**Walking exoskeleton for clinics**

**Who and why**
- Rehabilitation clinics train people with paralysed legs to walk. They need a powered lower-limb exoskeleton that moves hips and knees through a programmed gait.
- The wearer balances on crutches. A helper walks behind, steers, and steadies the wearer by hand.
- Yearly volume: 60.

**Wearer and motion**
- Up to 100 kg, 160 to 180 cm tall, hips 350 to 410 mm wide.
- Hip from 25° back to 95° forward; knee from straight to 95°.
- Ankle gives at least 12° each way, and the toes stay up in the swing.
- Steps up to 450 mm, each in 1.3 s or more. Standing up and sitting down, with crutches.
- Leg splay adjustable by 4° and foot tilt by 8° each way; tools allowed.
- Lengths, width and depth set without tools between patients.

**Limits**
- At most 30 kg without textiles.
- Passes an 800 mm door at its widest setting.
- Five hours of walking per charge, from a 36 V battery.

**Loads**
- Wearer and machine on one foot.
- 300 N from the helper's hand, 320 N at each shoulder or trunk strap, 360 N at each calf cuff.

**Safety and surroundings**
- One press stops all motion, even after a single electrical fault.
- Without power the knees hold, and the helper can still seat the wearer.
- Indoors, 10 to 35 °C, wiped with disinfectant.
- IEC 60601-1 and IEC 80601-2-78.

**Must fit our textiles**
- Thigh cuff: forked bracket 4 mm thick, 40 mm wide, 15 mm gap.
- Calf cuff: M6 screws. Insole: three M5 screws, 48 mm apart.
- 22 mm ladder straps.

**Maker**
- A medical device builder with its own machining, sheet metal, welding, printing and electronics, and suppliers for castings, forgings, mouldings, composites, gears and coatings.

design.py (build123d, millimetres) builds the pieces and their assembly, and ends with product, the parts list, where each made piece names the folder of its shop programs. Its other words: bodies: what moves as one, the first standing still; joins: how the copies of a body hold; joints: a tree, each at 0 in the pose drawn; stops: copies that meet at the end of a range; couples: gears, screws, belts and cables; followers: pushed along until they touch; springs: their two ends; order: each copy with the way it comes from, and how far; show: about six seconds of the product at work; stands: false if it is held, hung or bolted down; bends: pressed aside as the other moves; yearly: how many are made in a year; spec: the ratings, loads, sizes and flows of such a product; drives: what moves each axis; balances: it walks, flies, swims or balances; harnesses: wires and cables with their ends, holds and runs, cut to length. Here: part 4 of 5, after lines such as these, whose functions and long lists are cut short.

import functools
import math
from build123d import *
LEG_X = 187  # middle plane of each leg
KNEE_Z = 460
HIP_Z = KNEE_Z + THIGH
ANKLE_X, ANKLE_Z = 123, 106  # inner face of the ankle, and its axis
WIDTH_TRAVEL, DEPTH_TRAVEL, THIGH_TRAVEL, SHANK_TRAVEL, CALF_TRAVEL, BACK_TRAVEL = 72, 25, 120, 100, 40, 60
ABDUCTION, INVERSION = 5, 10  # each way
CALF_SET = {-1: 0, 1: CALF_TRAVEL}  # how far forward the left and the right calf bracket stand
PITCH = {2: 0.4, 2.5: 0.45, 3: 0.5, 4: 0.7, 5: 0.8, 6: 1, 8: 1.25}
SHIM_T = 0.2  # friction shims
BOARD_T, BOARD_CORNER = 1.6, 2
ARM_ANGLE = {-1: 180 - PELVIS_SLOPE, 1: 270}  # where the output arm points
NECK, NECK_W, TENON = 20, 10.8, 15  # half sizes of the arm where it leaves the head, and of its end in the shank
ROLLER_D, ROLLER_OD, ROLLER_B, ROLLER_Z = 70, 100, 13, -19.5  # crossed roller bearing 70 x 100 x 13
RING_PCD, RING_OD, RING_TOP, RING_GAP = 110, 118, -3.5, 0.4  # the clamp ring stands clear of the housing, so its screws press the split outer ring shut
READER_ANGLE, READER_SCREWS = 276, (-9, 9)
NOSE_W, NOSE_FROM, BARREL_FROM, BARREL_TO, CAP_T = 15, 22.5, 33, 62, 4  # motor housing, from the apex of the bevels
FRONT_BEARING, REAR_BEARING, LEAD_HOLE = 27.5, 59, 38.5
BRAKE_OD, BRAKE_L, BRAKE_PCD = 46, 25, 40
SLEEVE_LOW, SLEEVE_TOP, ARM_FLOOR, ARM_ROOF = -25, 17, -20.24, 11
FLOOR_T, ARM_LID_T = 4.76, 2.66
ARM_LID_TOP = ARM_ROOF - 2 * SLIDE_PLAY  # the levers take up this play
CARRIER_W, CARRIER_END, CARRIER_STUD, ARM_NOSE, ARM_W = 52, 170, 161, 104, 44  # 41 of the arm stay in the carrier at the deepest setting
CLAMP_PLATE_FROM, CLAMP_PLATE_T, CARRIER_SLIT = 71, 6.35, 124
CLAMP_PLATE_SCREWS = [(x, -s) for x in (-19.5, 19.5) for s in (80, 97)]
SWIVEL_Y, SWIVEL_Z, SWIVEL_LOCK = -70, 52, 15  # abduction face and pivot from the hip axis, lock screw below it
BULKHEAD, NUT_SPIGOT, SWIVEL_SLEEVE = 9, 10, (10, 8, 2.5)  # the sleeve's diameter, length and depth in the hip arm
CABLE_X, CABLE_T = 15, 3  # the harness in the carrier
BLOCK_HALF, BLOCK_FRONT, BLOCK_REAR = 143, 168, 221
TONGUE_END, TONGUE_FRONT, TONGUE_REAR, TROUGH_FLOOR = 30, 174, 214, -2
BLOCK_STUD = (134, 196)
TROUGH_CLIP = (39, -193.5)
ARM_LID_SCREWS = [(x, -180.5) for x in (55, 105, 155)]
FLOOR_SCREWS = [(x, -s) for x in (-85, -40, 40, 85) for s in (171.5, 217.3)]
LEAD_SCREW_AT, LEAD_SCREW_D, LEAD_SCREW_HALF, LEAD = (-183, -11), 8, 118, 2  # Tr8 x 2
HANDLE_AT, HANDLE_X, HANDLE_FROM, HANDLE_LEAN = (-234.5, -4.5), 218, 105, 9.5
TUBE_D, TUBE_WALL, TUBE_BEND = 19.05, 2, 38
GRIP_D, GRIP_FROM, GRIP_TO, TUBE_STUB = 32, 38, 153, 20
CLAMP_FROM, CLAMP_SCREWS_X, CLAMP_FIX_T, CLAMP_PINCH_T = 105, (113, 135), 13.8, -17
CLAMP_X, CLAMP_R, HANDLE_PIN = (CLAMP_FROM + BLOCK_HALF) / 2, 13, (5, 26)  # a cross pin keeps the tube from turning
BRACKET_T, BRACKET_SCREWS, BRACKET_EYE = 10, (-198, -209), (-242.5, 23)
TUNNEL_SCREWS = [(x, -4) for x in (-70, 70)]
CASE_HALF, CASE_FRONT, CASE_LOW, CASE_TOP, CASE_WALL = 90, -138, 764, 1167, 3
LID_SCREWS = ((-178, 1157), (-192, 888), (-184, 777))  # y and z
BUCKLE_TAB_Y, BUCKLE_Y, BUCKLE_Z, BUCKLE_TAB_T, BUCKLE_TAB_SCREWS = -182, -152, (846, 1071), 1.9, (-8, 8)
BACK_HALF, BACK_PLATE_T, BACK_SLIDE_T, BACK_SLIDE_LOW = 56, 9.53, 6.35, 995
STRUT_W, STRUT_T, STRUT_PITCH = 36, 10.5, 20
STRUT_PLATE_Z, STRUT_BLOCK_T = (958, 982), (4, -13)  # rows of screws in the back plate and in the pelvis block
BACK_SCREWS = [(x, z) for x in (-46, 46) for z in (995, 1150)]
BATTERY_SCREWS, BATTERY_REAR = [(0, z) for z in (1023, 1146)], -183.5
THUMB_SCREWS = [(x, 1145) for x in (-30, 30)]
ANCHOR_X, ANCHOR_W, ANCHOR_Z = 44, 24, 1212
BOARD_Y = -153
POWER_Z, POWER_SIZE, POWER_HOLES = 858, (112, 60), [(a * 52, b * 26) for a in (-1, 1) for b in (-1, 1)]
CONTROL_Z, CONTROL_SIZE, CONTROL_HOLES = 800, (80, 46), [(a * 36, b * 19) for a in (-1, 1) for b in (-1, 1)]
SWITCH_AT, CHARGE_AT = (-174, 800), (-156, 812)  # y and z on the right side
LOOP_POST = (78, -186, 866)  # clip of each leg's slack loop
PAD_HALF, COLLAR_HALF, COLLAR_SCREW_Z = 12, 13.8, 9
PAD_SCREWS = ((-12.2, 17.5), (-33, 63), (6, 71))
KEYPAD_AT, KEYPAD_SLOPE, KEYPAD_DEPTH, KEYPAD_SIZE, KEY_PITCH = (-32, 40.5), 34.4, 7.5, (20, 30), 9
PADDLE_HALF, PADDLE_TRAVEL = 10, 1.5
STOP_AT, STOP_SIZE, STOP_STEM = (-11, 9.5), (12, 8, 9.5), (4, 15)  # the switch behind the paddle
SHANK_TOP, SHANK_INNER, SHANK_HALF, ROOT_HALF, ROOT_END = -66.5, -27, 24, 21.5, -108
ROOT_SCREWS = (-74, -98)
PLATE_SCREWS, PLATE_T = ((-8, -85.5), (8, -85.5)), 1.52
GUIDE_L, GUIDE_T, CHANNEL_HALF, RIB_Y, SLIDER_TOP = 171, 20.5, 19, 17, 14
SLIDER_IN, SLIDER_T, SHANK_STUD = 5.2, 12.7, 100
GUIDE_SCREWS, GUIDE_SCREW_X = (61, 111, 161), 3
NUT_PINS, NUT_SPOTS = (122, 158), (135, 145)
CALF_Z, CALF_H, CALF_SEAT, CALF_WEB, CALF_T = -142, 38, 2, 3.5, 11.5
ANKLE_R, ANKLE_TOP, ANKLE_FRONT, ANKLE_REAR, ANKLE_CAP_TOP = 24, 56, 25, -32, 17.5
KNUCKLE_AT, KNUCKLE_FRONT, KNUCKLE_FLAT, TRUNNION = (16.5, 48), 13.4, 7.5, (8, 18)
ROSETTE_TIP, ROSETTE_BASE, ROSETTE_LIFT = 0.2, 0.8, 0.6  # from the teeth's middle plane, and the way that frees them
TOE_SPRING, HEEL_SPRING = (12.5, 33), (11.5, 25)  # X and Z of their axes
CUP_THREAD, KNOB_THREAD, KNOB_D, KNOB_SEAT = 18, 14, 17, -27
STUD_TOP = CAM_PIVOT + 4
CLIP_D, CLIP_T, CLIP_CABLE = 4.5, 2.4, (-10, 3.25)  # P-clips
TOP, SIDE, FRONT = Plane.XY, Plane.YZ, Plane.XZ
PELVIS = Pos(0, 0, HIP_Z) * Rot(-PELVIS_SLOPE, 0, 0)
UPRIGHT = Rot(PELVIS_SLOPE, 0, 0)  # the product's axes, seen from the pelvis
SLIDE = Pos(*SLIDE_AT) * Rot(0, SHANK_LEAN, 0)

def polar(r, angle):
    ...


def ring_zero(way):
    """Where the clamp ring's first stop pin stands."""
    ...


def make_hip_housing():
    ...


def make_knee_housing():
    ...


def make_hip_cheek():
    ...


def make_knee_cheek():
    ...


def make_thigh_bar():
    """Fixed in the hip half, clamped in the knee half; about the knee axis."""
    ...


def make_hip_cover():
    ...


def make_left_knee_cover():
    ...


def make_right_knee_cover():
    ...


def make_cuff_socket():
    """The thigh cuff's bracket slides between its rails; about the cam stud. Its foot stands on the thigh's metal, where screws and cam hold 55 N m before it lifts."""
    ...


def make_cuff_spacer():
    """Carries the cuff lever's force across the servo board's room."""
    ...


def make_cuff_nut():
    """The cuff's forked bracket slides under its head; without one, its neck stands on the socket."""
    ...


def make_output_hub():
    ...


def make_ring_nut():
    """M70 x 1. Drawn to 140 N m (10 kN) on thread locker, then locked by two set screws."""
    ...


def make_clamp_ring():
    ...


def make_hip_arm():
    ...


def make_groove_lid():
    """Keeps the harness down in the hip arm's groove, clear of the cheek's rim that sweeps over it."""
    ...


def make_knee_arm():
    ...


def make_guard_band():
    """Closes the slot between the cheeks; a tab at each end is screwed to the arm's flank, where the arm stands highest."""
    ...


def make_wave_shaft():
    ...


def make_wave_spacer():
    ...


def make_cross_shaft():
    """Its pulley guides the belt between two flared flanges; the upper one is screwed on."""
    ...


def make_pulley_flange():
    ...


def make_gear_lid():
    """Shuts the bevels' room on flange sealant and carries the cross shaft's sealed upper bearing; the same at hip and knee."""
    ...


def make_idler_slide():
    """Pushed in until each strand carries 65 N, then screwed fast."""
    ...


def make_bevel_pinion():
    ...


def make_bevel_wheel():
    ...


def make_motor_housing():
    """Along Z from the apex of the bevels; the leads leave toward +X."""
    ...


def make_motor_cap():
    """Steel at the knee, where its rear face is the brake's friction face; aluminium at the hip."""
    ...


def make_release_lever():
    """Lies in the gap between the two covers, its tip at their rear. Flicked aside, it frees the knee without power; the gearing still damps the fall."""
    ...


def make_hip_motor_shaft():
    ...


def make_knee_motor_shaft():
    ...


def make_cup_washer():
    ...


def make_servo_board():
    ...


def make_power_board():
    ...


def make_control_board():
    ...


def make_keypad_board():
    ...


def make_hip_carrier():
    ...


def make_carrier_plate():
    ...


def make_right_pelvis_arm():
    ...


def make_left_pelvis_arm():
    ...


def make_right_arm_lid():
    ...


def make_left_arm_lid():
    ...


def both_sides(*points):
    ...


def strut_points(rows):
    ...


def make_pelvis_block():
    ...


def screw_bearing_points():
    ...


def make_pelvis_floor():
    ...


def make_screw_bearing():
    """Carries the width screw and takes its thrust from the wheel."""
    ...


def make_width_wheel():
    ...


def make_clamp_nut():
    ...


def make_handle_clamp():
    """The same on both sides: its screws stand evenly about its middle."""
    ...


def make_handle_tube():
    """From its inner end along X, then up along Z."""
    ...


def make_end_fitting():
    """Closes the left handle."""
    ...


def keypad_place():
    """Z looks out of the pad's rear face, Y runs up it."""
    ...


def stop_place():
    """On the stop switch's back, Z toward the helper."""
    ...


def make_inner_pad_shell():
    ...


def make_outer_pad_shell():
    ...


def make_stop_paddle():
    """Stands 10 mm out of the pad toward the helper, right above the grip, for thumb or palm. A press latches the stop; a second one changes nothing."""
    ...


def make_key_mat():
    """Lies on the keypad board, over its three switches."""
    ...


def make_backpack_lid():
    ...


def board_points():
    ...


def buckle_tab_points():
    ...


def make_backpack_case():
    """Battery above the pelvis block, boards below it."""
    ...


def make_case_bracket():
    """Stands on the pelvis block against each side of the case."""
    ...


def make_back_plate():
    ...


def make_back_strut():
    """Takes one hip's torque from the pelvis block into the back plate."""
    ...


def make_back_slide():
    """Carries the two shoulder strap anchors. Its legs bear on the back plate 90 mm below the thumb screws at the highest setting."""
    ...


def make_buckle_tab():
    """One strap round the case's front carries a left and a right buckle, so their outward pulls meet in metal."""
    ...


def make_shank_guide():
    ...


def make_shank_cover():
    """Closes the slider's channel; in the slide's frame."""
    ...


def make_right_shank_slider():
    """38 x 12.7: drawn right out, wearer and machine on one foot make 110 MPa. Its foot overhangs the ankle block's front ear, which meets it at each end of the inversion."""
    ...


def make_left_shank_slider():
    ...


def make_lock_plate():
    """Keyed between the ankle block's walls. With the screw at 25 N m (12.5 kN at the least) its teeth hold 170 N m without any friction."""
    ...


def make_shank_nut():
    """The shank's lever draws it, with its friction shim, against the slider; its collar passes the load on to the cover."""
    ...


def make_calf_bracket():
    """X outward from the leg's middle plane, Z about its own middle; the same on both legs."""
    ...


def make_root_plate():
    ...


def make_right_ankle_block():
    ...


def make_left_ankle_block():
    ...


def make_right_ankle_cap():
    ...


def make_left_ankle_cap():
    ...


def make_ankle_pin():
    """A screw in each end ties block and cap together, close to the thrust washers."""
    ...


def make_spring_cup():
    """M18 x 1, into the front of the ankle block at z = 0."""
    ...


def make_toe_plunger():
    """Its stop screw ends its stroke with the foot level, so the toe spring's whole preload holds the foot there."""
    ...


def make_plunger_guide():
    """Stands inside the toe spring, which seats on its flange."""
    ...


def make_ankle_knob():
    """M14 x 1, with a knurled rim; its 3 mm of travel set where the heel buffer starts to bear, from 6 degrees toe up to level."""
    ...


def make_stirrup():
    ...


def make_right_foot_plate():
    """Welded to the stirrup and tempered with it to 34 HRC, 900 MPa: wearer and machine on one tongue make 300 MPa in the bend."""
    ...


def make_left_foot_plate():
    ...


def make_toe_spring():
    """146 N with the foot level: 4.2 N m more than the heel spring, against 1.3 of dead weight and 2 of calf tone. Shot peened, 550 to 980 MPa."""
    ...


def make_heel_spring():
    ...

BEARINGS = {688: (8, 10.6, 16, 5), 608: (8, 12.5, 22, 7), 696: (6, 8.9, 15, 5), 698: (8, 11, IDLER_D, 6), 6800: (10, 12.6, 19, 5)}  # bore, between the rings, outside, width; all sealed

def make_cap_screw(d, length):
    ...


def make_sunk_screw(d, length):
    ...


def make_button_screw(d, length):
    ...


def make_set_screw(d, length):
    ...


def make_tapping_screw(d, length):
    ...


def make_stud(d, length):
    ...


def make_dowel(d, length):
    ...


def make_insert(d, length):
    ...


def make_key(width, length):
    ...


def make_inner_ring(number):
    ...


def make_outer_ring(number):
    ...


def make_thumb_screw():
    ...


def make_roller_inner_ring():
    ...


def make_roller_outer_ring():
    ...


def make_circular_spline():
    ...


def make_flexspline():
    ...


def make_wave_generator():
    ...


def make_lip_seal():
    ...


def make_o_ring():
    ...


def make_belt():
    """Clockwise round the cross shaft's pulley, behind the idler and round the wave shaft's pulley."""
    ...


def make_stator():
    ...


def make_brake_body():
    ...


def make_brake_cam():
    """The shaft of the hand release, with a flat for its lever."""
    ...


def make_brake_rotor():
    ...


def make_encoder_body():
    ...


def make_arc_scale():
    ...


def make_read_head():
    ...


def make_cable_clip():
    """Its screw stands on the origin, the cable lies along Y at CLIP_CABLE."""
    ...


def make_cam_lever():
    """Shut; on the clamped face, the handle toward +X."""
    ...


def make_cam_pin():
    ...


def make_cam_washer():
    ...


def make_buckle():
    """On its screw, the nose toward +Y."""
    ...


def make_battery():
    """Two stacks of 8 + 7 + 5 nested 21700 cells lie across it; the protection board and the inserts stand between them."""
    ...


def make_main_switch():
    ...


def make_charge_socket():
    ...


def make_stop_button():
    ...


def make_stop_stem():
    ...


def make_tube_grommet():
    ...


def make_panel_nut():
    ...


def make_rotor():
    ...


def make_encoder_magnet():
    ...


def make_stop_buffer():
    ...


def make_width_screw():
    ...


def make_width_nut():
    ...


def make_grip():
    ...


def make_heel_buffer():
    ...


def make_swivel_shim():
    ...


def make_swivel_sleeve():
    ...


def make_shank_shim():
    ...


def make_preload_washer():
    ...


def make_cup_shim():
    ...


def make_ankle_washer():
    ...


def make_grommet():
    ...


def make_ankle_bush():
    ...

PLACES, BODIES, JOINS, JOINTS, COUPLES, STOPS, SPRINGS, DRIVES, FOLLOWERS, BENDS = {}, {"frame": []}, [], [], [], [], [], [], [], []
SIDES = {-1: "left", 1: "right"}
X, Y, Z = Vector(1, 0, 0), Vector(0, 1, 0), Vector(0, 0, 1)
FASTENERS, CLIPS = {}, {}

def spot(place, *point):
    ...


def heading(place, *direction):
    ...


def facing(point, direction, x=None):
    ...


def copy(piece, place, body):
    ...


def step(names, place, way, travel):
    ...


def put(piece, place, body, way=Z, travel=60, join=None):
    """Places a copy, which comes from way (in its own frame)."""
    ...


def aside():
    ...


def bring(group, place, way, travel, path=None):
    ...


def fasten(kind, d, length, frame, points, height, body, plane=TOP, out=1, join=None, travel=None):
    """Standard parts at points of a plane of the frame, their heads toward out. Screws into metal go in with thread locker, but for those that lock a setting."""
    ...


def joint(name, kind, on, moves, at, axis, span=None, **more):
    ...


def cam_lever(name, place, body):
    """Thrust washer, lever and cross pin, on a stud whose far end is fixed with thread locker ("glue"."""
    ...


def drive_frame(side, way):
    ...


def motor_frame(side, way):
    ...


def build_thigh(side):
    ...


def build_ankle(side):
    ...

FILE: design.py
def build_shank(side):
    leg, at = SIDES[side], Pos(side * LEG_X, 0, KNEE_Z) * Rot(0, 0, 90 - 90 * side)
    body, lower, calf, slide = f"{leg} shank", f"{leg} slider", f"{leg} calf bracket", at * SLIDE
    aside()
    guide = put("Shank guide", at, body)
    slider = put(f"{leg.title()} shank slider", slide * Rot(0, 0, 90 - 90 * side), lower, -side * X)
    aside()
    nut = put("Shank nut", slide, body)
    pins = fasten("Dowel", 6, 12, slide, [(0, -a) for a in NUT_PINS], 0, body, SIDE, join=(nut, "press"))
    shim = put("Shank shim", slide * SIDE.offset(SLIDER_IN - SHIM_T).location, body, Z, 20)
    bring(f"{leg} shank nut", slide, -X, 40)
    put("Shank cover", slide, body, -X)
    for face in (-1, 1):
        fasten("Cap screw", 2.5, 8, slide, [(GUIDE_SCREW_X, -a) for a in GUIDE_SCREWS], face * (SHANK_HALF - 3), body, FRONT, face)
    lever = slide * facing((GUIDE_T, 0, -SHANK_STUD), X, -Z)
    stud = fasten("Stud", 6, 39, lever, [(0, 0)], STUD_TOP, body, join=(nut, "glue"))[0]
    joint(f"{leg} shank length", "slide", body, lower, spot(slide, 11, 0, -SHANK_STUD), heading(slide, -Z), (0, SHANK_TRAVEL), after=cam_lever(f"{leg} shank lever", lever, body), holds_by=[shim, slider])
    STOPS.extend({"joint": f"{leg} shank length", "at": end, "between": [slider, pin]} for end, pin in ((0, pins[1]), (SHANK_TRAVEL, stud)))

    knuckle = Pos(side * (ANKLE_X + KNUCKLE_AT[0]), 0, ANKLE_Z + KNUCKLE_AT[1])
    ankle, inversion, lock_screw = f"{leg} ankle block", f"{leg} inversion", f"{leg} inversion screw"
    aside()
    block, lock, sole = build_ankle(side)
    bring(f"{leg} ankle", knuckle, -Z, 40, [(0, -ROSETTE_LIFT, 0), (0, 0, -40)])
    fasten("Dowel", *TRUNNION, knuckle, [(0, 0)], TRUNNION[1] - ANKLE_FRONT, ankle, FRONT, -1, (block, "press"))
    fasten("Cap screw", 8, 25, knuckle, [(0, 0)], -ANKLE_REAR - 8, lock_screw, FRONT)
    joint(lock_screw, "screw", lower, lock_screw, spot(knuckle, 0, 0, 0), -Y, (0, 14 * 360), pitch=PITCH[8], comes_out=True)
    joint(inversion, "turn-slide", lower, ankle, spot(knuckle, 0, 0, 0), -Y, {"slide": (0, ROSETTE_LIFT), "turn": (-INVERSION, INVERSION)},
          after={lock_screw: 360, inversion + ".slide": ROSETTE_LIFT}, holds_by=[lock, slider])
    STOPS.extend({"joint": inversion + ".turn", "at": end, "between": [block, slider]} for end in (-INVERSION, INVERSION))
    STOPS.extend({"joint": inversion + ".slide", "at": end, "between": [name, slider]} for end, name in ((0, lock), (ROSETTE_LIFT, block)))

    bracket = put("Calf bracket", Pos(side * LEG_X, CALF_SET[side], KNEE_Z + CALF_Z) * Rot(0, 90 - 90 * side, 0), calf, X, 180)
    lever = at * facing((CALF_SEAT + CALF_WEB, 0, CALF_Z), X, -side * Y)
    stud = fasten("Stud", 6, 32, lever, [(0, 0)], STUD_TOP, body, join=(guide, "glue"))[0]
    span = (-CALF_SET[side], CALF_TRAVEL - CALF_SET[side])
    joint(f"{leg} calf depth", "slide", body, calf, spot(at, CALF_SEAT, 0, CALF_Z), Y, span, after=cam_lever(f"{leg} calf lever", lever, body), holds_by=[guide, bracket])
    STOPS.extend({"joint": f"{leg} calf depth", "at": end, "between": [bracket, stud]} for end in span)
    bring(body, at, -Z, 60)
    for face in (-1, 1):
        fasten("Sunk screw", 6, 20, at, [(0, z) for z in ROOT_SCREWS], face * ROOT_HALF, body, FRONT, face)
    put("Root plate", at * SIDE.offset(NECK_W).location, body, Z, 30)
    fasten("Button screw", 3, 8, at, PLATE_SCREWS, NECK_W + PLATE_T, body, SIDE)
    return sole


def sleeve_clamp(name, x, s, low, body, floor):
    """A stud through a sleeve of the pelvis, its nut below and its lever on top."""
    nut = put("Clamp nut" if body != "frame" else "Black clamp nut", PELVIS * facing((x, -s, low), -Z), body, Z, 20, (floor, "press"))
    lever = PELVIS * facing((x, -s, SLEEVE_TOP), Z, -Y)
    stud = fasten("Stud", 6, 70, lever, [(0, 0)], STUD_TOP, body, join=(nut, "glue"))[0]
    return stud, cam_lever(name, lever, body)


def build_pelvis():
    screw_axis, arms, legs = PELVIS * Pos(0, *LEAD_SCREW_AT), {}, {}
    put("Pelvis block", PELVIS, "frame")
    aside()
    screw = put("Width screw", screw_axis * facing((0, 0, 0), X), "width screw")
    wheel = screw_axis * facing((0, 0, 0), X, Y)
    put("Width wheel", wheel, "width screw", Z, 140)
    fasten("Set screw", 4, 10, wheel, [(0, 0)], LEAD_SCREW_D / 2 + 10, "width screw", SIDE)
    for side, (x, y) in zip(SIDES, screw_bearing_points()):
        leg, body = SIDES[side], f"{SIDES[side]} pelvis arm"
        put("Screw bearing", PELVIS * Pos(x, 0, 0), "frame", side * X, 130)
        aside()
        arms[side] = put(f"{leg.title()} pelvis arm", PELVIS, body)
        nut = put("Width nut", screw_axis * facing((side * TONGUE_END, 0, 0), -side * X), body, Z, 30, (arms[side], "glue"))
        legs[side] = build_leg(side)  # its harness is laid into the open trough; the leg comes off again with its arm and plug
        clip = PELVIS * Pos(side * TROUGH_CLIP[0], TROUGH_CLIP[1], TROUGH_FLOOR) * Rot(0, 0, 90)
        CLIPS[body] = put("Cable clip", clip, body, Z, 20)
        legs[side]["trough screw"] = fasten("Button screw", 4, 10, clip, [(0, 0)], CLIP_T, body)[0]
        put(f"{leg.title()} arm lid", PELVIS * Pos(0, 0, ARM_LID_TOP - ARM_LID_T), body, -Y, 80)
        fasten("Sunk screw", 3, 8, PELVIS, [(side * x, y) for x, y in ARM_LID_SCREWS], ARM_LID_TOP, body)
        build_depth_clamp(side, arms[side], legs[side]["plate"])
        bring(body, PELVIS, side * X, 110)
        COUPLES.append({"follows": f"{leg} width", "drive": "pelvis width", "ratio": LEAD / 360, "between": [nut, screw], "unit": True})
    bring("width gear", PELVIS, -Z, 70)
    floor = put("Pelvis floor", PELVIS * Pos(0, 0, SLEEVE_LOW), "frame", -Z)
    fasten("Sunk screw", 3, 10, PELVIS, FLOOR_SCREWS, SLEEVE_LOW, "frame", out=-1)
    fasten("Sunk screw", 3, 12, PELVIS, screw_bearing_points(), SLEEVE_LOW, "frame", out=-1)
    opened = {}
    for side, leg in SIDES.items():
        stud, lever = sleeve_clamp(f"{leg} width lever", side * BLOCK_STUD[0], BLOCK_STUD[1], SLEEVE_LOW, "frame", floor)
        opened |= lever
        joint(f"{leg} width", "slide", "frame", f"{leg} pelvis arm", spot(PELVIS, side * 120, -BLOCK_STUD[1], -4), side * X, (0, WIDTH_TRAVEL))
        STOPS.extend({"joint": f"{leg} width", "at": end, "between": [arms[side], stud]} for end in (0, WIDTH_TRAVEL))
    joint("pelvis width", "hinge", "frame", "width screw", spot(screw_axis, 0, 0, 0), X, (0, WIDTH_TRAVEL / LEAD * 360), after=opened)
    return legs


def build_leg(side):
    leg, at, hip = SIDES[side], PELVIS * Pos(side * LEG_X, 0, 0), Pos(side * LEG_X, 0, HIP_Z)
    body, output, face = f"{leg} carrier", f"{leg} hip arm", hip * Pos(0, SWIVEL_Y, SWIVEL_Z) * FRONT.location
    aside()
    made = build_thigh(side)
    made["sole"] = build_shank(side)
    put("Swivel sleeve", face * Pos(0, 0, -SWIVEL_SLEEVE[2]), output, Z, 20)
    shim = put("Swivel shim", face, output, Z, 20)
    carrier = made["carrier"] = put("Hip carrier", at, body, Vector(heading(UPRIGHT, -Y)), 60)
    fasten("Cap screw", 8, 22, hip, [(0, SWIVEL_Z), (0, SWIVEL_Z - SWIVEL_LOCK)], BULKHEAD - SWIVEL_Y, output, FRONT, travel=90)  # both lock, 30 N m: the shim holds 200 N m
    made["plate"] = put("Carrier plate", at * Pos(0, 0, ARM_FLOOR - CLAMP_PLATE_T), body, -Z, 20)
    fasten("Sunk screw", 5, 16, at, CLAMP_PLATE_SCREWS, ARM_FLOOR - CLAMP_PLATE_T, body, out=-1, travel=20)
    bring(f"{leg} leg", PELVIS, Y, 90)
    joint(f"{leg} abduction", "hinge", body, output, spot(face, 0, 0, 0), -side * Y, (-ABDUCTION, ABDUCTION), holds_by=[shim, carrier])
    return made


def build_depth_clamp(side, arm, plate):
    leg = SIDES[side]
    stud, lever = sleeve_clamp(f"{leg} depth lever", side * LEG_X, CARRIER_STUD, ARM_FLOOR - CLAMP_PLATE_T, f"{leg} carrier", plate)
    joint(f"{leg} depth", "slide", f"{leg} pelvis arm", f"{leg} carrier", spot(PELVIS, side * LEG_X, -150, -4), heading(PELVIS, Y), (0, DEPTH_TRAVEL), after=lever, holds_by=[plate, arm])
    STOPS.extend({"joint": f"{leg} depth", "at": end, "between": [arm, stud]} for end in (0, DEPTH_TRAVEL))


def handle_frame():
    """On the axis of the handles' lower ends, Z along the grips."""
    return Pos(*spot(PELVIS, 0, *HANDLE_AT)) * Rot(-HANDLE_LEAN, 0, 0)


def pad_frame():
    return handle_frame() * Pos(HANDLE_X, 0, GRIP_TO)


def set_on_tube(piece, place):
    fasten("Insert", 3, 4, place, [(0, COLLAR_SCREW_Z)], -COLLAR_HALF, "frame", SIDE, -1, (piece, "press"))
    fasten("Set screw", 3, 4, place, [(0, COLLAR_SCREW_Z)], -TUBE_D / 2 - 4, "frame", SIDE, -1)


def build_handles():
    for side in SIDES:
        at, xs = handle_frame() * Rot(0, 0, 90 - 90 * side), [side * x for x in CLAMP_SCREWS_X]
        aside()
        clamp = put("Handle clamp", PELVIS * Pos(side * CLAMP_X, 0, 0), "frame")
        handle = put("Handle tube", at, "frame", X, 70, (clamp, "clamp"))
        fasten("Dowel", *HANDLE_PIN, at, [(CLAMP_X, 0)], CLAMP_R - 1 - HANDLE_PIN[1], "frame", join=(clamp, "press"))
        if side > 0:
            put("Tube grommet", at * facing((HANDLE_FROM, 0, 0), -X), "frame", Z, 20, (handle, "press"))
        bring(f"{SIDES[side]} handle", PELVIS, -Y, 40)
        fasten("Cap screw", 4, 12, PELVIS, [(x, CLAMP_FIX_T) for x in xs], BLOCK_REAR + 5, "frame", FRONT)
        fasten("Cap screw", 4, 25, PELVIS, [(x, CLAMP_PINCH_T) for x in xs], 240, "frame", FRONT)
        put("Grip", at * Pos(HANDLE_X, 0, 0), "frame", Z, 150, (handle, "press"))
    peg = handle_frame() * Pos(-HANDLE_X, 0, GRIP_TO)
    fitting = put("End fitting", peg, "frame", Z, 30)
    set_on_tube(fitting, peg)
    at = pad_frame()
    aside()
    put("Outer pad shell", at, "frame")
    aside()
    put("Keypad board", at * keypad_place() * Pos(0, 0, -KEYPAD_DEPTH - BOARD_T), "frame")
    put("Key mat", at * keypad_place() * Pos(0, 0, -KEYPAD_DEPTH), "frame", Z, 20)
    bring("keys", at, -X, 30)
    aside()
    switch, stem = copy("Stop button", at * stop_place(), "frame"), copy("Stop stem", at * stop_place(), "stop paddle")
    step([switch, stem], at, -Y, 20)
    put("Stop paddle", at, "stop paddle", -Y, 20, (stem, "glue"))
    bring("stop button", at, -X, 30)
    joint("stop", "slide", "frame", "stop paddle", spot(at, 0, *STOP_AT), heading(at, Y), (0, PADDLE_TRAVEL))
    STOPS.extend({"joint": "stop", "at": end, "between": [stem, switch]} for end in (0, PADDLE_TRAVEL))
    bring("control pad", at, X, 30)
    shell = put("Inner pad shell", at, "frame", -X, 30)
    fasten("Tapping screw", 2.9, 13, at, PAD_SCREWS, -6, "frame", SIDE, -1)
    set_on_tube(shell, at)


def buckle(place, body, tab, screw, length):
    put("Buckle", place, body, Z, 20)
    fasten(screw, 3, length, place, [(0, 0)], -tab, body, out=-1)


def build_backpack():
    here, back = Location(), CASE_FRONT + BACK_PLATE_T
    aside()
    case = put("Backpack case", here, "frame")
    seat = (case, "press")
    fasten("Insert", 3, 5, here, board_points(), -BOARD_Y, "frame", FRONT, join=seat, travel=70)
    posts = [(x, z) for x, y, z in both_sides(LOOP_POST)]
    fasten("Insert", 4, 7, here, posts, -LOOP_POST[1], "frame", FRONT, join=seat)
    for side in SIDES:
        fasten("Insert", 3, 5, here, buckle_tab_points(), side * CASE_HALF, "frame", SIDE, side, seat)
        fasten("Insert", 4, 7, PELVIS, [BRACKET_EYE], side * CASE_HALF, "frame", SIDE, side, seat)
    for z in BUCKLE_Z:
        aside()
        put("Buckle tab", Pos(0, 0, z), "frame")
        for side in SIDES:
            buckle(facing((side * (CASE_HALF + BUCKLE_TAB_T), BUCKLE_Y, z), side * X, -side * Z), "frame", BUCKLE_TAB_T, "Button screw", 6)
        bring(f"buckles at {z}", here, Y, 60)
    for side in SIDES:
        fasten("Button screw", 3, 8, here, buckle_tab_points(), side * (CASE_HALF + BUCKLE_TAB_T), "frame", SIDE, side)
    put("Back plate", FRONT.offset(-back).location, "frame", -Z)
    fasten("Sunk screw", 4, 12, here, BACK_SCREWS, CASE_WALL - CASE_FRONT, "frame", FRONT, travel=70)
    put("Main switch", facing((CASE_HALF, *SWITCH_AT), X, Z), "frame", Z, 30, (case, "snap"))
    socket = facing((CASE_HALF, *CHARGE_AT), X, Z)
    put("Charge socket", socket, "frame", Z, 30)
    put("Panel nut", socket * Pos(0, 0, -CASE_WALL - 3), "frame", -Z, 20)
    for piece, z in (("Power board", POWER_Z), ("Control board", CONTROL_Z)):
        put(piece, Pos(0, BOARD_Y, z) * FRONT.location, "frame", Z, 70)
    fasten("Cap screw", 3, 6, here, board_points(), BOARD_T - BOARD_Y, "frame", FRONT, travel=70)
    bring("backpack", PELVIS, -Y, 120)
    for side, (x, z) in zip(SIDES, posts):
        CLIPS[f"{SIDES[side]} loop"] = put("Cable clip", facing((x, LOOP_POST[1], z), -Y, side * X), "frame", Z, 30)
    CLIPS["loop screw"] = fasten("Button screw", 4, 10, here, posts, CLIP_T - LOOP_POST[1], "frame", FRONT)[0]
    fasten("Button screw", 4, 8, PELVIS, TUNNEL_SCREWS, BLOCK_REAR + CASE_WALL, "frame", FRONT)
    for side in SIDES:
        put("Back strut", Pos(side * (BACK_HALF - STRUT_W / 2), 0, 0), "frame", Y, 40)
    fasten("Sunk screw", 5, 16, PELVIS, strut_points(STRUT_BLOCK_T), BLOCK_FRONT - STRUT_T, "frame", FRONT, -1)
    fasten("Sunk screw", 5, 16, here, strut_points(STRUT_PLATE_Z), -back - STRUT_T, "frame", FRONT, -1)
    for side in SIDES:
        x = side * (CASE_HALF + BRACKET_T / 2)
        put("Case bracket", PELVIS * Pos(x, 0, 0), "frame", Z, 40)
        fasten("Cap screw", 4, 10, PELVIS, [(x, y) for y in BRACKET_SCREWS], SLEEVE_TOP + 4.5, "frame")
        fasten("Button screw", 4, 16, PELVIS, [BRACKET_EYE], side * (CASE_HALF + BRACKET_T), "frame", SIDE, side)


def close_backpack():
    here, inside, back = Location(), CASE_HALF - CASE_WALL, CASE_FRONT + BACK_PLATE_T
    put("Battery", here, "frame", -Y, 80)
    fasten("Sunk screw", 5, 20, here, BATTERY_SCREWS, -back, "frame", FRONT, -1)
    aside()
    slide = put("Back slide", FRONT.offset(-back - BACK_SLIDE_T).location, "back slide")
    for side in SIDES:
        buckle(Pos(side * ANCHOR_X, back, ANCHOR_Z) * FRONT.location, "back slide", BACK_SLIDE_T, "Sunk screw", 10)
    bring("back slide", here, Y, 30)
    thumbs = [put("Thumb screw", facing((x, back + BACK_SLIDE_T, z), Y), "frame", Z, 30) for x, z in THUMB_SCREWS]
    joint("back height", "slide", "frame", "back slide", [0, back, THUMB_SCREWS[0][1]], Z, (0, BACK_TRAVEL), holds_by=[thumbs[0], slide])
    STOPS.extend({"joint": "back height", "at": end, "between": [slide, thumbs[0]]} for end in (0, BACK_TRAVEL))
    aside()
    lid = put("Backpack lid", here, "frame")
    for side in SIDES:
        fasten("Insert", 3, 5, here, LID_SCREWS, side * inside, "frame", SIDE, side, (lid, "press"))
    bring("lid", here, -Y, 50)
    for side in SIDES:
        fasten("Button screw", 3, 8, here, LID_SCREWS, side * CASE_HALF, "frame", SIDE, side)


LEGS = build_pelvis()
build_backpack()
build_handles()
close_backpack()


def copies(piece, shape):
    return [place * shape for place in PLACES[piece]]


# ======================================================================== wiring

# Rails: battery, 36 V, 22 A rated and 48 A at the peak, on AWG12 silicone (38 A), fused 30 A, to the power board. From there, for each leg, a 15 A fuse and two solid-state switches in series:
#   11 A rated and 24 A at the peak, on three AWG20 and three contacts a pole. Each drive takes 5.5 A, 12 A at its peak, on two wires and contacts a phase; each brake is fused 0.5 A.
#   Behind the main switch (1 A): 12 V, 0.1 A for the stop loop and the enable line; 5 V, 0.3 A for the control board and the keys.
#   Each servo board makes its own 12 V (gates), 5 V (sensors) and 3.3 V. The charger feeds the battery through a diode and 5 A.
# Hip drive: power board J2 or J3, leg harness, servo board J1. Knee drive: the hip's J2, thigh harness, the knee's J1.
# On each servo board: motor J3, Hall sensors and thermistor J4, joint sensor J5, motor encoder J6, knee brake J7.
# The stop switch has two contacts of opposite polarity: pad harness, power board J5. One passes 12 V, the other ground, so a short between them stops too, and the control board reads each.
#   Either drops the enable line, which cuts both legs, closes the knee brakes and shorts all four motors without any processor. So do a live charger and 20 ms without the control board's heartbeat.
#   The power board latches the stop until the start key has the heartbeat begin anew. A 0.1 A bypass round each leg's switches charges the drives' capacitors and keeps their gates supplied.
LEG_WIRES = [*[("+36V", pin, "AWG20 PTFE flex red", 3.7) for pin in (1, 2, 3)], ("ENABLE", 5, "AWG26 PTFE flex white", 0.01),
             *[("GND", pin, "AWG20 PTFE flex black", 3.7) for pin in (6, 7, 8)]]  # strands of 0.05 mm: the hip bends them at each step
CAN_PAIR = {"kind": "2x0.14 twisted pair, PTFE, fine-stranded, no jacket", "d": 1.7, "cores": [["CANH", "4", "4", "yellow", 0.05], ["CANL", "9", "9", "green", 0.05]]}
COLOURS = ("red", "black", "yellow", "green", "blue", "white", "grey", "violet", "orange")
HARNESSES = []


def harness(name, after, ends, runs, wires, holds=None, **more):
    HARNESSES.append({"name": name, "after": after, "ends": ends, "holds": holds or {}, "runs": runs, "wires": wires, **more})


def plug(board, ref, **more):
    return {"board": board, "ref": ref, **more}


def terminal(on, by, place, point, out, row, pitch, **more):
    return {"on": on, "by": by, "at": spot(place, *point), "out": heading(place, out), "row": heading(place, row), "pitch": pitch, **more}


def clipped(clip):
    place = PLACES["Cable clip"][int(clip.rpartition("-")[2]) - 1]
    return {"by": clip, "at": spot(place, CLIP_CABLE[0], 0, CLIP_CABLE[1]), "along": heading(place, Y)}


def signals(nets, a, b, first=1, size="AWG28 PTFE"):
    return [[net, f"{a}.{first + k}", f"{b}.{1 + k}", f"{size} {COLOURS[k]}", 0.1] for k, net in enumerate(nets.split())]


def wire_drive(side, way):
    made, motor, name = LEGS[side][way], motor_frame(side, way), f"{SIDES[side].title()} {'knee' if way > 0 else 'hip'}"
    via = lambda *points: [spot(drive_frame(side, way), y, way * r, w) for y, r, w in points]
    board, last, tail = made["board"], made["last"], BARREL_TO + CAP_T + BRAKE_L * (way > 0)
    harness(f"{name} motor", last, {"motor": terminal(made["stator"], "lead", motor, (23.3, 0, LEAD_HOLE), X, Y, 0.2), "phases": plug(board, "J3", fitted_in_place=True), "halls": plug(board, "J4", fitted_in_place=True)},
            [{"via": ["motor", 20, "fork"], "cover": "sleeve"}, ["fork", 55, *via((24, 88, 12)), "phases"], ["fork", 20 if way > 0 else 34, "halls"]],
            [[net, f"motor.{k}", f"phases.{k}", f"AWG22 PTFE {colour}", 2.75] for k, (net, colour) in enumerate(zip("UVW" * 2, ("brown", "orange", "blue") * 2), 1)] + signals("+5V GND HALL1 HALL2 HALL3 NTC", "motor", "halls", 7),
            {"fork": {"at": via((18, 111, 4))[0], "along": heading(motor, -Z)}})
    harness(f"{name} encoder", last, {"encoder": terminal(made["encoder"], "lead", motor, (11, 0, tail + 3), X, Y, 1), "board": plug(board, "J6")},
            [["encoder", 80 if way > 0 else 50, *via((28, 160, -6) if way > 0 else (10, 141, -2)), "board"]], signals("+5V GND ENC_A ENC_B", "encoder", "board"))
    reader = drive_frame(side, way) * Rot(0, 0, ring_zero(way) + READER_ANGLE)
    harness(f"{name} sensor", last, {"head": terminal(made["reader"], "lead", reader, (53, 0, RING_TOP + 7), Z, Y, 1), "board": plug(board, "J5")},
            [["head", 80 if way > 0 else 70, *via(*(((33, 52, 17), (40, 72, 15)) if way > 0 else ((25, 52, 14), (28, 66, 15), (18, 84, 4)))), "board"]], signals("+5V GND SCK MISO CS", "head", "board"))
    if way > 0:
        harness(f"{name} brake", last, {"coil": terminal(made["brake"], "lead", motor, (BRAKE_OD / 2, 0, tail - 12), X, Y, 1.2), "board": plug(board, "J7")},
                [["coil", 45, *via((11, 146, 3)), "board"]], [["+36V_BRAKE", "coil.1", "board.1", "AWG26 PTFE red", 0.3], ["BRAKE", "coil.2", "board.2", "AWG26 PTFE black", 0.3]])


def wire_leg(side):
    leg, hip, knee, at = SIDES[side], LEGS[side][-1], LEGS[side][1], drive_frame(side, -1)
    arm, x, (loop_x, loop_y, loop_z) = at * Rot(0, 0, ARM_ANGLE[-1]), side * LEG_X + CABLE_X, LOOP_POST
    loop = [[side * a, loop_y - 6, z] for a, z in ((68, 826), (45, 805), (22, 826), (18, 895))]
    bow = ((-178, 204), (-191, 188), (-178, 171), (x, 150)) if side < 0 else ((172, 206), (195, 196), (x, 172), (x - 13, 135))  # slack for the depth setting
    trough = [spot(PELVIS, a, -s, CABLE_T) for a, s in ((side * 90, 205), (side * 145, 206), *bow, (x, 110), (x, 90 if side < 0 else 85))]
    groove = [spot(arm, a, -CABLE_T, z) for a, z in ((68, 7.2), (58, 7.2), (42, 19.5))]
    head = [spot(at, *polar(r, angle), 20.3) for r, angle in ((28, 70), (39, 30), (43, -5), (55, -50))]
    harness(f"{leg.title()} leg", f"@{leg} leg",
            {"power": plug("Power board-1", "J2" if side < 0 else "J3", after=CLIPS["loop screw"], fitted_in_place=True, keyed="reaches only its own socket"), "hip": plug(hip["board"], "J1", after=hip["last"], keyed="marked IN")},
            [["power", 65, [side * 52, loop_y, loop_z + 24], "case"], {"via": ["case", 246, *loop, spot(PELVIS, side * 16, -206, -24), "trough"], "cover": "braid"},
             {"via": ["trough", 324 if side < 0 else 327, *trough, *groove, "neck"], "cover": "braid"}, ["neck", 156, *head, "thigh"], ["thigh", 38, "hip"]],
            [[f"+36V_{leg[0].upper()}>+36V" if net == "+36V" else net, f"power.{pin}", f"hip.{pin}", size, amps] for net, pin, size, amps in LEG_WIRES],
            {"case": clipped(CLIPS[f"{leg} loop"]) | {"after": CLIPS["loop screw"]}, "trough": clipped(CLIPS[f"{leg} pelvis arm"]) | {"after": LEGS[side]["trough screw"]},
             "thigh": clipped(hip["leg"]) | {"after": hip["last"]}, "neck": clipped(hip["neck"]) | {"after": hip["last"]}}, cables=[CAN_PAIR | {"from": "power", "to": "hip"}])
    harness(f"{leg.title()} thigh", f"@{leg} knee drive", {"hip": plug(hip["board"], "J2", keyed="marked OUT"), "knee": plug(knee["board"], "J1", keyed="marked IN")},
            [["hip", 37, "upper"], {"via": ["upper", 225, *[spot(at, y, -r, w) for y, r, w in ((20, 170, 15), (-20, 170, 17), (-38, 170, 0), (-20, 168, -17), (15, 168, -10), (33, 185, 0))], "lower"], "cover": "braid"}, ["lower", 60, "knee"]],
            [[net, f"hip.{pin}", f"knee.{pin}", size, min(amps, 1.9)] for net, pin, size, amps in LEG_WIRES], {"upper": clipped(hip["link"]), "lower": clipped(knee["link"])},
            cables=[CAN_PAIR | {"from": "hip", "to": "knee"}])


def wire_backpack():
    power, here, pad = "Power board-1", Location(), pad_frame()
    switch, socket = PLACES["Main switch"][0], PLACES["Charge socket"][0]
    harness("Battery", "Battery-1", {"pack": terminal("Battery-1", "lead", here, (0, BATTERY_REAR, 990), -Y, X, 5), "power": plug(power, "J1")}, [["pack", 140, [0, -200, 965], [0, -202, 935], [0, -198, 895], "power"]],
            [["GND", "pack.1", "power.1", "AWG12 silicone black", 22], ["BAT", "pack.2", "power.2", "AWG12 silicone red", 22]])
    harness("Control", "@backpack", {"power": plug(power, "J4"), "control": plug("Control board-1", "J1")}, [["power", 45, "control"]], signals("+5V GND CANH CANL RUN VBAT KEYS STOPPED RETURNED", "power", "control", size="AWG26 PTFE"))
    harness("Main switch", "@backpack", {"switch": terminal("Main switch-1", "solder", switch, (3.5, 0, -20), -Z, X, 7), "power": plug(power, "J6")}, [["switch", 60, "power"]], signals("STANDBY ON", "switch", "power", size="AWG24"))
    harness("Charger", "@backpack", {"socket": terminal("Charge socket-1", "solder", socket, (0, 0, -16), -Z, X, 6), "power": plug(power, "J7")}, [["socket", 72, [42, -176, 820], "power"]],
            [["CHARGE", "socket.1", "power.1", "AWG20 red", 4], ["GND", "socket.2", "power.2", "AWG20 black", 4]])
    tube = [spot(handle_frame(), *p) for p in ((HANDLE_X, 0, 60), (HANDLE_X - 11, 0, 11), (170, 0, 0), (CLAMP_X, 5, 0), (HANDLE_FROM + 3, 0, 0), (CASE_HALF - 4, 0, 0))]
    harness("Control pad", "@control pad", {"stop": terminal("Stop button-1", "lead", pad * stop_place(), (0, STOP_SIZE[1] / 2, 4.2), Y, X, 1), "keys": plug("Keypad board-1", "J1"), "power": plug(power, "J5", fitted_in_place=True)},
            [["stop", 48, spot(pad, 0, -15.3, 22), spot(pad, 2, -9, 31), spot(pad, 5, -6, 41), "fork"], ["keys", 45, "fork"], {"via": ["fork", 342, *tube, "case"], "cover": "sleeve"}, ["case", 110, [35, -201.5, 935], "power"]],
            signals("FEED GND LOOP RETURN", "stop", "power") + signals("+5V GND KEYS", "power", "keys", 5),
            {"fork": {"by": "glue", "on": "Outer pad shell-1", "at": spot(pad, 7.9, -2, 33), "along": heading(pad, -Z)},
             "case": {"by": "glue", "on": "Backpack case-1", "at": spot(PELVIS, 55, -BLOCK_REAR - CASE_WALL - 1.6, -8), "along": [-1, 0, 0]}})


wire_backpack()
for side in SIDES:
    wire_leg(side)
    for way in (-1, 1):
        wire_drive(side, way)


if __name__ == "__main__":
    assembly = Compound(children=[
        *copies("Pelvis block", make_pelvis_block()),  # Pelvis block
        *copies("Width screw", make_width_screw()),  # Width screw
        *copies("Width wheel", make_width_wheel()),  # Width wheel
        *copies("Screw bearing", make_screw_bearing()),  # Screw bearing
        *copies("Left pelvis arm", make_left_pelvis_arm()),  # Left pelvis arm
        *copies("Width nut", make_width_nut()),  # Width nut
        *copies("Cable clip", make_cable_clip()),  # Cable clip
        *copies("Left arm lid", make_left_arm_lid()),  # Left arm lid
        *copies("Right pelvis arm", make_right_pelvis_arm()),  # Right pelvis arm
        *copies("Right arm lid", make_right_arm_lid()),  # Right arm lid
        *copies("Pelvis floor", make_pelvis_floor()),  # Pelvis floor
        *copies("Black clamp nut", make_clamp_nut()),  # Black clamp nut
        *copies("Cam washer", make_cam_washer()),  # Cam washer
        *copies("Cam lever", make_cam_lever()),  # Cam lever
        *copies("Cam pin", make_cam_pin()),  # Cam pin
        *copies("Backpack case", make_backpack_case()),  # Backpack case
        *copies("Buckle tab", make_buckle_tab()),  # Buckle tab
        *copies("Buckle", make_buckle()),  # Buckle
        *copies("Back plate", make_back_plate()),  # Back plate
        *copies("Main switch", make_main_switch()),  # Main switch
        *copies("Charge socket", make_charge_socket()),  # Charge socket
        *copies("Panel nut", make_panel_nut()),  # Panel nut
        *copies("Power board", make_power_board()),  # Power board
        *copies("Control board", make_control_board()),  # Control board
        *copies("Back strut", make_back_strut()),  # Back strut
        *copies("Case bracket", make_case_bracket()),  # Case bracket
        *copies("Handle clamp", make_handle_clamp()),  # Handle clamp
        *copies("Handle tube", make_handle_tube()),  # Handle tube
        *copies("Grip", make_grip()),  # Grip
        *copies("End fitting", make_end_fitting()),  # End fitting
        *copies("Outer pad shell", make_outer_pad_shell()),  # Outer pad shell
        *copies("Keypad board", make_keypad_board()),  # Keypad board
        *copies("Key mat", make_key_mat()),  # Key mat
        *copies("Stop button", make_stop_button()),  # Stop button
        *copies("Inner pad shell", make_inner_pad_shell()),  # Inner pad shell
        *copies("Hip housing", make_hip_housing()),  # Hip housing
        *copies("Output hub", make_output_hub()),  # Output hub
        *copies("Clamp ring", make_clamp_ring()),  # Clamp ring
        *copies("Roller inner ring", make_roller_inner_ring()),  # Roller inner ring
        *copies("Roller outer ring", make_roller_outer_ring()),  # Roller outer ring

        *copies("Ring nut", make_ring_nut()),  # Ring nut
        *copies("O-ring", make_o_ring()),  # O-ring
        *copies("Stop pin", make_dowel(5, 24)),  # Stop pin
        *copies("Stop buffer", make_stop_buffer()),  # Stop buffer
        *copies("Cup shim", make_cup_shim()),  # Cup shim
        *copies("Flexspline", make_flexspline()),  # Flexspline
        *copies("Cup washer", make_cup_washer()),  # Cup washer
        *copies("Inner ring 688", make_inner_ring(688)),  # Inner ring 688
        *copies("Outer ring 688", make_outer_ring(688)),  # Outer ring 688
        *copies("Wave spacer", make_wave_spacer()),  # Wave spacer
        *copies("Circular spline", make_circular_spline()),  # Circular spline
        *copies("Wave generator", make_wave_generator()),  # Wave generator
        *copies("Read head", make_read_head()),  # Read head
        *copies("Cross shaft", make_cross_shaft()),  # Cross shaft
        *copies("Small key", make_key(2, 6)),  # Small key
        *copies("Bevel wheel", make_bevel_wheel()),  # Bevel wheel
        *copies("Hip arm", make_hip_arm()),  # Hip arm
        *copies("Lip seal", make_lip_seal()),  # Lip seal
        *copies("Arc scale", make_arc_scale()),  # Arc scale
        *copies("Guard band", make_guard_band()),  # Guard band
        *copies("Wave shaft", make_wave_shaft()),  # Wave shaft
        *copies("Wave key", make_key(4, 10)),  # Wave key
        *copies("Motor housing", make_motor_housing()),  # Motor housing
        *copies("Grommet", make_grommet()),  # Grommet
        *copies("Stator", make_stator()),  # Stator
        *copies("Hip motor shaft", make_hip_motor_shaft()),  # Hip motor shaft
        *copies("Rotor", make_rotor()),  # Rotor
        *copies("Inner ring 608", make_inner_ring(608)),  # Inner ring 608
        *copies("Outer ring 608", make_outer_ring(608)),  # Outer ring 608
        *copies("Inner ring 696", make_inner_ring(696)),  # Inner ring 696
        *copies("Outer ring 696", make_outer_ring(696)),  # Outer ring 696
        *copies("Motor cap", make_motor_cap()),  # Motor cap
        *copies("Hip motor cap", make_motor_cap()),  # Hip motor cap
        *copies("Bevel pinion", make_bevel_pinion()),  # Bevel pinion
        *copies("Encoder magnet", make_encoder_magnet()),  # Encoder magnet
        *copies("Encoder body", make_encoder_body()),  # Encoder body
        *copies("Belt", make_belt()),  # Belt
        *copies("Servo board", make_servo_board()),  # Servo board
        *copies("Thigh bar", make_thigh_bar()),  # Thigh bar
        *copies("Knee housing", make_knee_housing()),  # Knee housing
        *copies("Knee arm", make_knee_arm()),  # Knee arm
        *copies("Knee motor shaft", make_knee_motor_shaft()),  # Knee motor shaft
        *copies("Brake body", make_brake_body()),  # Brake body
        *copies("Brake rotor", make_brake_rotor()),  # Brake rotor
        *copies("Cuff spacer", make_cuff_spacer()),  # Cuff spacer
        *copies("Hip cheek", make_hip_cheek()),  # Hip cheek
        *copies("Hip cover", make_hip_cover()),  # Hip cover
        *copies("Knee cheek", make_knee_cheek()),  # Knee cheek
        *copies("Left knee cover", make_left_knee_cover()),  # Left knee cover
        *copies("Cuff socket", make_cuff_socket()),  # Cuff socket
        *copies("Cuff nut", make_cuff_nut()),  # Cuff nut
        *copies("Shank guide", make_shank_guide()),  # Shank guide
        *copies("Left shank slider", make_left_shank_slider()),  # Left shank slider
        *copies("Right shank slider", make_right_shank_slider()),  # Right shank slider
        *copies("Shank nut", make_shank_nut()),  # Shank nut
        *copies("Shank cover", make_shank_cover()),  # Shank cover
        *copies("Lock plate", make_lock_plate()),  # Lock plate
        *copies("Toe plunger", make_toe_plunger()),  # Toe plunger
        *copies("Plunger guide", make_plunger_guide()),  # Plunger guide
        *copies("Heel buffer", make_heel_buffer()),  # Heel buffer
        *copies("Groove lid", make_groove_lid()),  # Groove lid
        *copies("Brake cam", make_brake_cam()),  # Brake cam
        *copies("Release lever", make_release_lever()),  # Release lever
        *copies("Stop stem", make_stop_stem()),  # Stop stem
        *copies("Stop paddle", make_stop_paddle()),  # Stop paddle
        *copies("Tube grommet", make_tube_grommet()),  # Tube grommet
        *copies("Left ankle block", make_left_ankle_block()),  # Left ankle block
        *copies("Stirrup", make_stirrup()),  # Stirrup
        *copies("Left foot plate", make_left_foot_plate()),  # Left foot plate
        *copies("Ankle bush", make_ankle_bush()),  # Ankle bush
        *copies("Ankle washer", make_ankle_washer()),  # Ankle washer
        *copies("Left ankle cap", make_left_ankle_cap()),  # Left ankle cap
        *copies("Toe spring", make_toe_spring()),  # Toe spring
        *copies("Spring cup", make_spring_cup()),  # Spring cup
        *copies("Heel spring", make_heel_spring()),  # Heel spring
        *copies("Ankle knob", make_ankle_knob()),  # Ankle knob
        *copies("Calf bracket", make_calf_bracket()),  # Calf bracket
        *copies("Root plate", make_root_plate()),  # Root plate
        *copies("Hip carrier", make_hip_carrier()),  # Hip carrier
        *copies("Carrier plate", make_carrier_plate()),  # Carrier plate
        *copies("Clamp nut", make_clamp_nut()),  # Clamp nut
        *copies("Right knee cover", make_right_knee_cover()),  # Right knee cover
        *copies("Right ankle block", make_right_ankle_block()),  # Right ankle block
        *copies("Right foot plate", make_right_foot_plate()),  # Right foot plate
        *copies("Right ankle cap", make_right_ankle_cap()),  # Right ankle cap
        *copies("Battery", make_battery()),  # Battery
        *copies("Back slide", make_back_slide()),  # Back slide
        *copies("Thumb screw", make_thumb_screw()),  # Thumb screw
        *copies("Backpack lid", make_backpack_lid()),  # Backpack lid
        *copies("Gear lid", make_gear_lid()),  # Gear lid
        *copies("Inner ring 6800", make_inner_ring(6800)),  # Inner ring 6800
        *copies("Outer ring 6800", make_outer_ring(6800)),  # Outer ring 6800
        *copies("Idler slide", make_idler_slide()),  # Idler slide
        *copies("Inner ring 698", make_inner_ring(698)),  # Inner ring 698
        *copies("Outer ring 698", make_outer_ring(698)),  # Outer ring 698
        *copies("Pulley flange", make_pulley_flange()),  # Pulley flange
        *copies("Preload washer", make_preload_washer()),  # Preload washer
        *copies("Swivel sleeve", make_swivel_sleeve()),  # Swivel sleeve
        *copies("Swivel shim", make_swivel_shim()),  # Swivel shim
        *copies("Shank shim", make_shank_shim()),  # Shank shim
        *copies("Ankle pin", make_ankle_pin()),  # Ankle pin
        *copies("Button screw M3x6", make_button_screw(3, 6)),  # Button screw M3x6
        *copies("Button screw M3x8", make_button_screw(3, 8)),  # Button screw M3x8
        *copies("Button screw M4x10", make_button_screw(4, 10)),  # Button screw M4x10
        *copies("Button screw M4x16", make_button_screw(4, 16)),  # Button screw M4x16
        *copies("Button screw M4x6", make_button_screw(4, 6)),  # Button screw M4x6
        *copies("Button screw M4x8", make_button_screw(4, 8)),  # Button screw M4x8
        *copies("Cap screw M2.5x12", make_cap_screw(2.5, 12)),  # Cap screw M2.5x12
        *copies("Cap screw M2.5x6", make_cap_screw(2.5, 6)),  # Cap screw M2.5x6
        *copies("Cap screw M2.5x8", make_cap_screw(2.5, 8)),  # Cap screw M2.5x8
        *copies("Cap screw M3x10", make_cap_screw(3, 10)),  # Cap screw M3x10
        *copies("Cap screw M3x30", make_cap_screw(3, 30)),  # Cap screw M3x30
        *copies("Cap screw M3x6", make_cap_screw(3, 6)),  # Cap screw M3x6
        *copies("Cap screw M4x10", make_cap_screw(4, 10)),  # Cap screw M4x10
        *copies("Cap screw M4x12", make_cap_screw(4, 12)),  # Cap screw M4x12
        *copies("Cap screw M4x20", make_cap_screw(4, 20)),  # Cap screw M4x20
        *copies("Cap screw M4x25", make_cap_screw(4, 25)),  # Cap screw M4x25
        *copies("Cap screw M4x35", make_cap_screw(4, 35)),  # Cap screw M4x35
        *copies("Cap screw M5x14", make_cap_screw(5, 14)),  # Cap screw M5x14
        *copies("Cap screw M8x22", make_cap_screw(8, 22)),  # Cap screw M8x22
        *copies("Cap screw M8x25", make_cap_screw(8, 25)),  # Cap screw M8x25
        *copies("Cap screw M2.5x5", make_cap_screw(2.5, 5)),  # Cap screw M2.5x5
        *copies("Dowel 8x18", make_dowel(8, 18)),  # Dowel 8x18
        *copies("Dowel 5x26", make_dowel(5, 26)),  # Dowel 5x26
        *copies("Dowel 3x36", make_dowel(3, 36)),  # Dowel 3x36
        *copies("Dowel 4x10", make_dowel(4, 10)),  # Dowel 4x10
        *copies("Dowel 6x12", make_dowel(6, 12)),  # Dowel 6x12
        *copies("Insert M3x4", make_insert(3, 4)),  # Insert M3x4
        *copies("Insert M3x5", make_insert(3, 5)),  # Insert M3x5
        *copies("Insert M4x7", make_insert(4, 7)),  # Insert M4x7
        *copies("Set screw M3x4", make_set_screw(3, 4)),  # Set screw M3x4
        *copies("Set screw M4x10", make_set_screw(4, 10)),  # Set screw M4x10
        *copies("Set screw M3x6", make_set_screw(3, 6)),  # Set screw M3x6
        *copies("Stud M6x32", make_stud(6, 32)),  # Stud M6x32
        *copies("Stud M6x39", make_stud(6, 39)),  # Stud M6x39
        *copies("Stud M6x70", make_stud(6, 70)),  # Stud M6x70
        *copies("Stud M6x90", make_stud(6, 90)),  # Stud M6x90
        *copies("Sunk screw M3x10", make_sunk_screw(3, 10)),  # Sunk screw M3x10
        *copies("Sunk screw M3x12", make_sunk_screw(3, 12)),  # Sunk screw M3x12
        *copies("Sunk screw M3x16", make_sunk_screw(3, 16)),  # Sunk screw M3x16
        *copies("Sunk screw M3x6", make_sunk_screw(3, 6)),  # Sunk screw M3x6
        *copies("Sunk screw M3x8", make_sunk_screw(3, 8)),  # Sunk screw M3x8
        *copies("Sunk screw M4x8", make_sunk_screw(4, 8)),  # Sunk screw M4x8
        *copies("Sunk screw M4x10", make_sunk_screw(4, 10)),  # Sunk screw M4x10
        *copies("Sunk screw M5x10", make_sunk_screw(5, 10)),  # Sunk screw M5x10
        *copies("Sunk screw M4x12", make_sunk_screw(4, 12)),  # Sunk screw M4x12
        *copies("Sunk screw M4x20", make_sunk_screw(4, 20)),  # Sunk screw M4x20
        *copies("Sunk screw M5x16", make_sunk_screw(5, 16)),  # Sunk screw M5x16
        *copies("Sunk screw M5x20", make_sunk_screw(5, 20)),  # Sunk screw M5x20
        *copies("Sunk screw M6x20", make_sunk_screw(6, 20)),  # Sunk screw M6x20
        *copies("Sunk screw M6x25", make_sunk_screw(6, 25)),  # Sunk screw M6x25
        *copies("Sunk screw M6x75", make_sunk_screw(6, 75)),  # Sunk screw M6x75
        *copies("Tapping screw 2.9x13", make_tapping_screw(2.9, 13)),  # Tapping screw 2.9x13
    ])


def shop_made(material, finish, *names, **more):
    return {name: {"folder": name.lower().replace(" ", "_"), "material": material, "finish": finish, **more} for name in names}


def thread(male, d, pitch, start, end):
    return {"male": male, "d": d, "pitch": pitch, "from": list(start), "to": list(end)}


def ankle_threads(side):
    return [thread(False, d, 1, (side * x, a, z), (side * x, b, z)) for d, (x, z), a, b in ((CUP_THREAD, TOE_SPRING, ANKLE_FRONT, 16), (KNOB_THREAD, HEEL_SPRING, KNOB_SEAT, -14))]


def unit(name, material, finish, grams, **more):
    return {"bought": name, "material": material, "finish": finish, "grams": grams, **more}


REDUCER = "strain wave reducer, cup component set 25, 100 to 1, 67 N m"
ROLLERS = "crossed roller bearing 70 x 100 x 13, split outer ring, sealed, 27.7 kN"
MOTOR = "frameless brushless motor 50 x 14, bore 26, 36 V 200 W, 0.42 N m, 4500 rpm, Hall sensors and thermistor"
BRAKE = "spring-applied brake 0.5 N m, 24 V, bore 6, 46 x 25, with detented rotary hand release"
ENCODER = "magnetic kit encoder 22 x 6, bore 6, 1024 pulses, 5 V, adhesive base"
ANGLE_SENSOR = "absolute magnetic arc encoder, 14 bit, 5 V, read head and scale"
STOP_SWITCH = "push switch 12 x 8, brass plunger, spring return, two normally closed contacts, 24 V 0.1 A, with leads"
CAM = "cam clamping lever M6, 70 long, 4 kN, with cross pin"
WIDTH_SCREW = "lead screw Tr8 x 2, right and left hand, 236 long, with two bronze sleeve nuts"
BRIGHT, BLACK, PAINTED = "aluminium", "black anodised", "#2c2c2e paint"

PIECES = {
    **shop_made("aluminium 7075-T6", BRIGHT, "Hip housing", "Knee housing", "Hip cheek", "Knee cheek", "Thigh bar", "Hip arm", "Knee arm", "Output hub", "Wave spacer", "Cuff spacer", "Hip carrier", "Carrier plate",
                "Left pelvis arm", "Right pelvis arm", "Shank guide", "Shank cover", "Left shank slider", "Right shank slider", "Left ankle cap", "Right ankle cap", "Gear lid", "Idler slide", "Pulley flange"),
    **shop_made("aluminium 7075-T6", BRIGHT, "Ring nut", threads=[thread(False, ROLLER_D, 1, (0, 0, -24.5), (0, 0, ROLLER_Z))]),
    **shop_made("aluminium 7075-T6", BRIGHT, "Left ankle block", threads=ankle_threads(-1)),
    **shop_made("aluminium 7075-T6", BRIGHT, "Right ankle block", threads=ankle_threads(1)),
    **shop_made("aluminium 7075-T6", BRIGHT, "Spring cup", threads=[thread(True, CUP_THREAD, 1, (0, 0, -7), (0, 0, -1.6))]),
    **shop_made("aluminium 7075-T6", BLACK, "Clamp ring", "Pelvis block", "Pelvis floor", "Cuff socket", "Cuff nut", "Back plate", "Back strut", "Back slide"),
    **shop_made("aluminium 6061-T6", BRIGHT, "Motor housing", "Hip motor cap", "Calf bracket", "Left arm lid", "Right arm lid"),
    **shop_made("aluminium 6061-T6", BLACK, "Handle clamp", "Case bracket", "Width wheel", "Root plate"),
    **shop_made("aluminium 5052-H32", BLACK, "Buckle tab"),
    **shop_made("stainless steel 303", "stainless steel", "Wave shaft", "Cross shaft", "Hip motor shaft", "Knee motor shaft", "Clamp nut", "Shank nut"),
    **shop_made("free-cutting steel 11SMnPb30", "blackened steel", "Black clamp nut"),
    **shop_made("stainless steel 303", "stainless steel", "Ankle knob", threads=[thread(True, KNOB_THREAD, 1, (0, 0, -8), (0, 0, 1.4))]),
    **shop_made("alloy steel 42CrMo4", "nickel", "Stirrup", "Left foot plate", "Right foot plate"),
    **shop_made("alloy steel 42CrMo4", "blackened steel", "Lock plate", "Toe plunger"),
    **shop_made("alloy steel 42CrMo4", "chrome", "Ankle pin"),
    **shop_made("phosphor bronze", "bronze", "Plunger guide"),
    **shop_made("stainless steel 304", "stainless steel", "Cup washer", "Groove lid"),
    **shop_made("stainless steel 304", "polished stainless steel", "Handle tube"),
    **shop_made("steel C45", "blackened steel", "Motor cap"),
    **shop_made("spring steel", "steel", "Toe spring", "Heel spring"),
    **shop_made("acetal (POM)", "white plastic", "Screw bearing"),
    **shop_made("PA12", PAINTED, "Hip cover", "Left knee cover", "Right knee cover", "Backpack case", "Backpack lid", "End fitting", "Inner pad shell", "Outer pad shell", "Release lever", "Stop paddle"),
    **shop_made("acetal (POM)", "#4a4744 plastic", "Guard band"),
    **shop_made("silicone", "black rubber", "Key mat", flexible=True),
    **shop_made("FR4", "green", "Servo board", "Power board", "Control board", "Keypad board"),
    **FASTENERS,
    **{f"{ring} ring {number}": {"bought": f"BEARING {number}"} for ring in ("Inner", "Outer") for number in BEARINGS},
    "O-ring": {"bought": "ORING 82.5x1.5"},
    "Circular spline": unit(REDUCER, "cast iron", "grey steel", 210),
    "Flexspline": unit(REDUCER, "alloy steel", "bright steel", 84),
    "Wave generator": unit(REDUCER, "bearing steel", "bright steel", 126),
    "Bevel pinion": unit("stock bevel gear, module 1, 20 teeth, for 2 to 1, case-hardened and lapped, bore 8 with keyway", "case-hardening steel 16MnCr5", "steel", 14),
    "Bevel wheel": unit("stock bevel gear, module 1, 40 teeth, for 2 to 1, case-hardened and lapped, bore 8 with keyway", "case-hardening steel 16MnCr5", "steel", 48),
    "Roller inner ring": unit(ROLLERS, "bearing steel", "ground steel", 150),
    "Roller outer ring": unit(ROLLERS, "bearing steel", "ground steel", 200),
    "Stator": unit(MOTOR, "laminated silicon steel", "copper", 114),
    "Rotor": unit(MOTOR, "steel ring with neodymium magnets", "nickel", 49),
    "Brake body": unit(BRAKE, "mild steel S235", "zinc steel", 177),
    "Brake rotor": unit(BRAKE, "steel", "blackened steel", 13),
    "Brake cam": unit(BRAKE, "steel", "blackened steel", 4),
    "Encoder body": unit(ENCODER, "PBT-GF30", "black plastic", 4),
    "Encoder magnet": unit(ENCODER, "steel", "nickel", 1),
    "Read head": unit(ANGLE_SENSOR, "PBT-GF30", "black plastic", 5),
    "Arc scale": unit(ANGLE_SENSOR, "steel", "blackened steel", 6),
    "Lip seal": unit("lip seal 25 x 32 x 4, NBR", "rubber NBR", "black rubber", 2),
    "Stop pin": unit("hardened dowel pin ISO 8734 A, 5 x 24, 60 HRC", "bearing steel 100Cr6", "ground steel", 3.7),
    "Grommet": unit("push-in grommet for a 6 mm hole, bore 4.6", "rubber NBR", "black rubber", 0.2),
    "Heel buffer": unit("polyurethane spring rod 6 x 30, 95 Shore A", "TPU", "red rubber", 1),
    "Swivel shim": unit("diamond-coated friction shim 21 x 28.5 x 0.2, 2 holes, friction 0.6", "spring steel", "nickel", 0.7),
    "Shank shim": unit("diamond-coated friction shim 15 x 75 x 0.2, 3 holes, friction 0.6", "spring steel", "nickel", 1.6),
    "Swivel sleeve": unit("hollow dowel 10 x 8.2 x 8, hardened", "steel", "ground steel", 1.6),
    "Preload washer": unit("bearing preload wave spring 11.5 x 14.8, free height 1.5, 20 N at 0.6", "spring steel", "steel", 0.1),
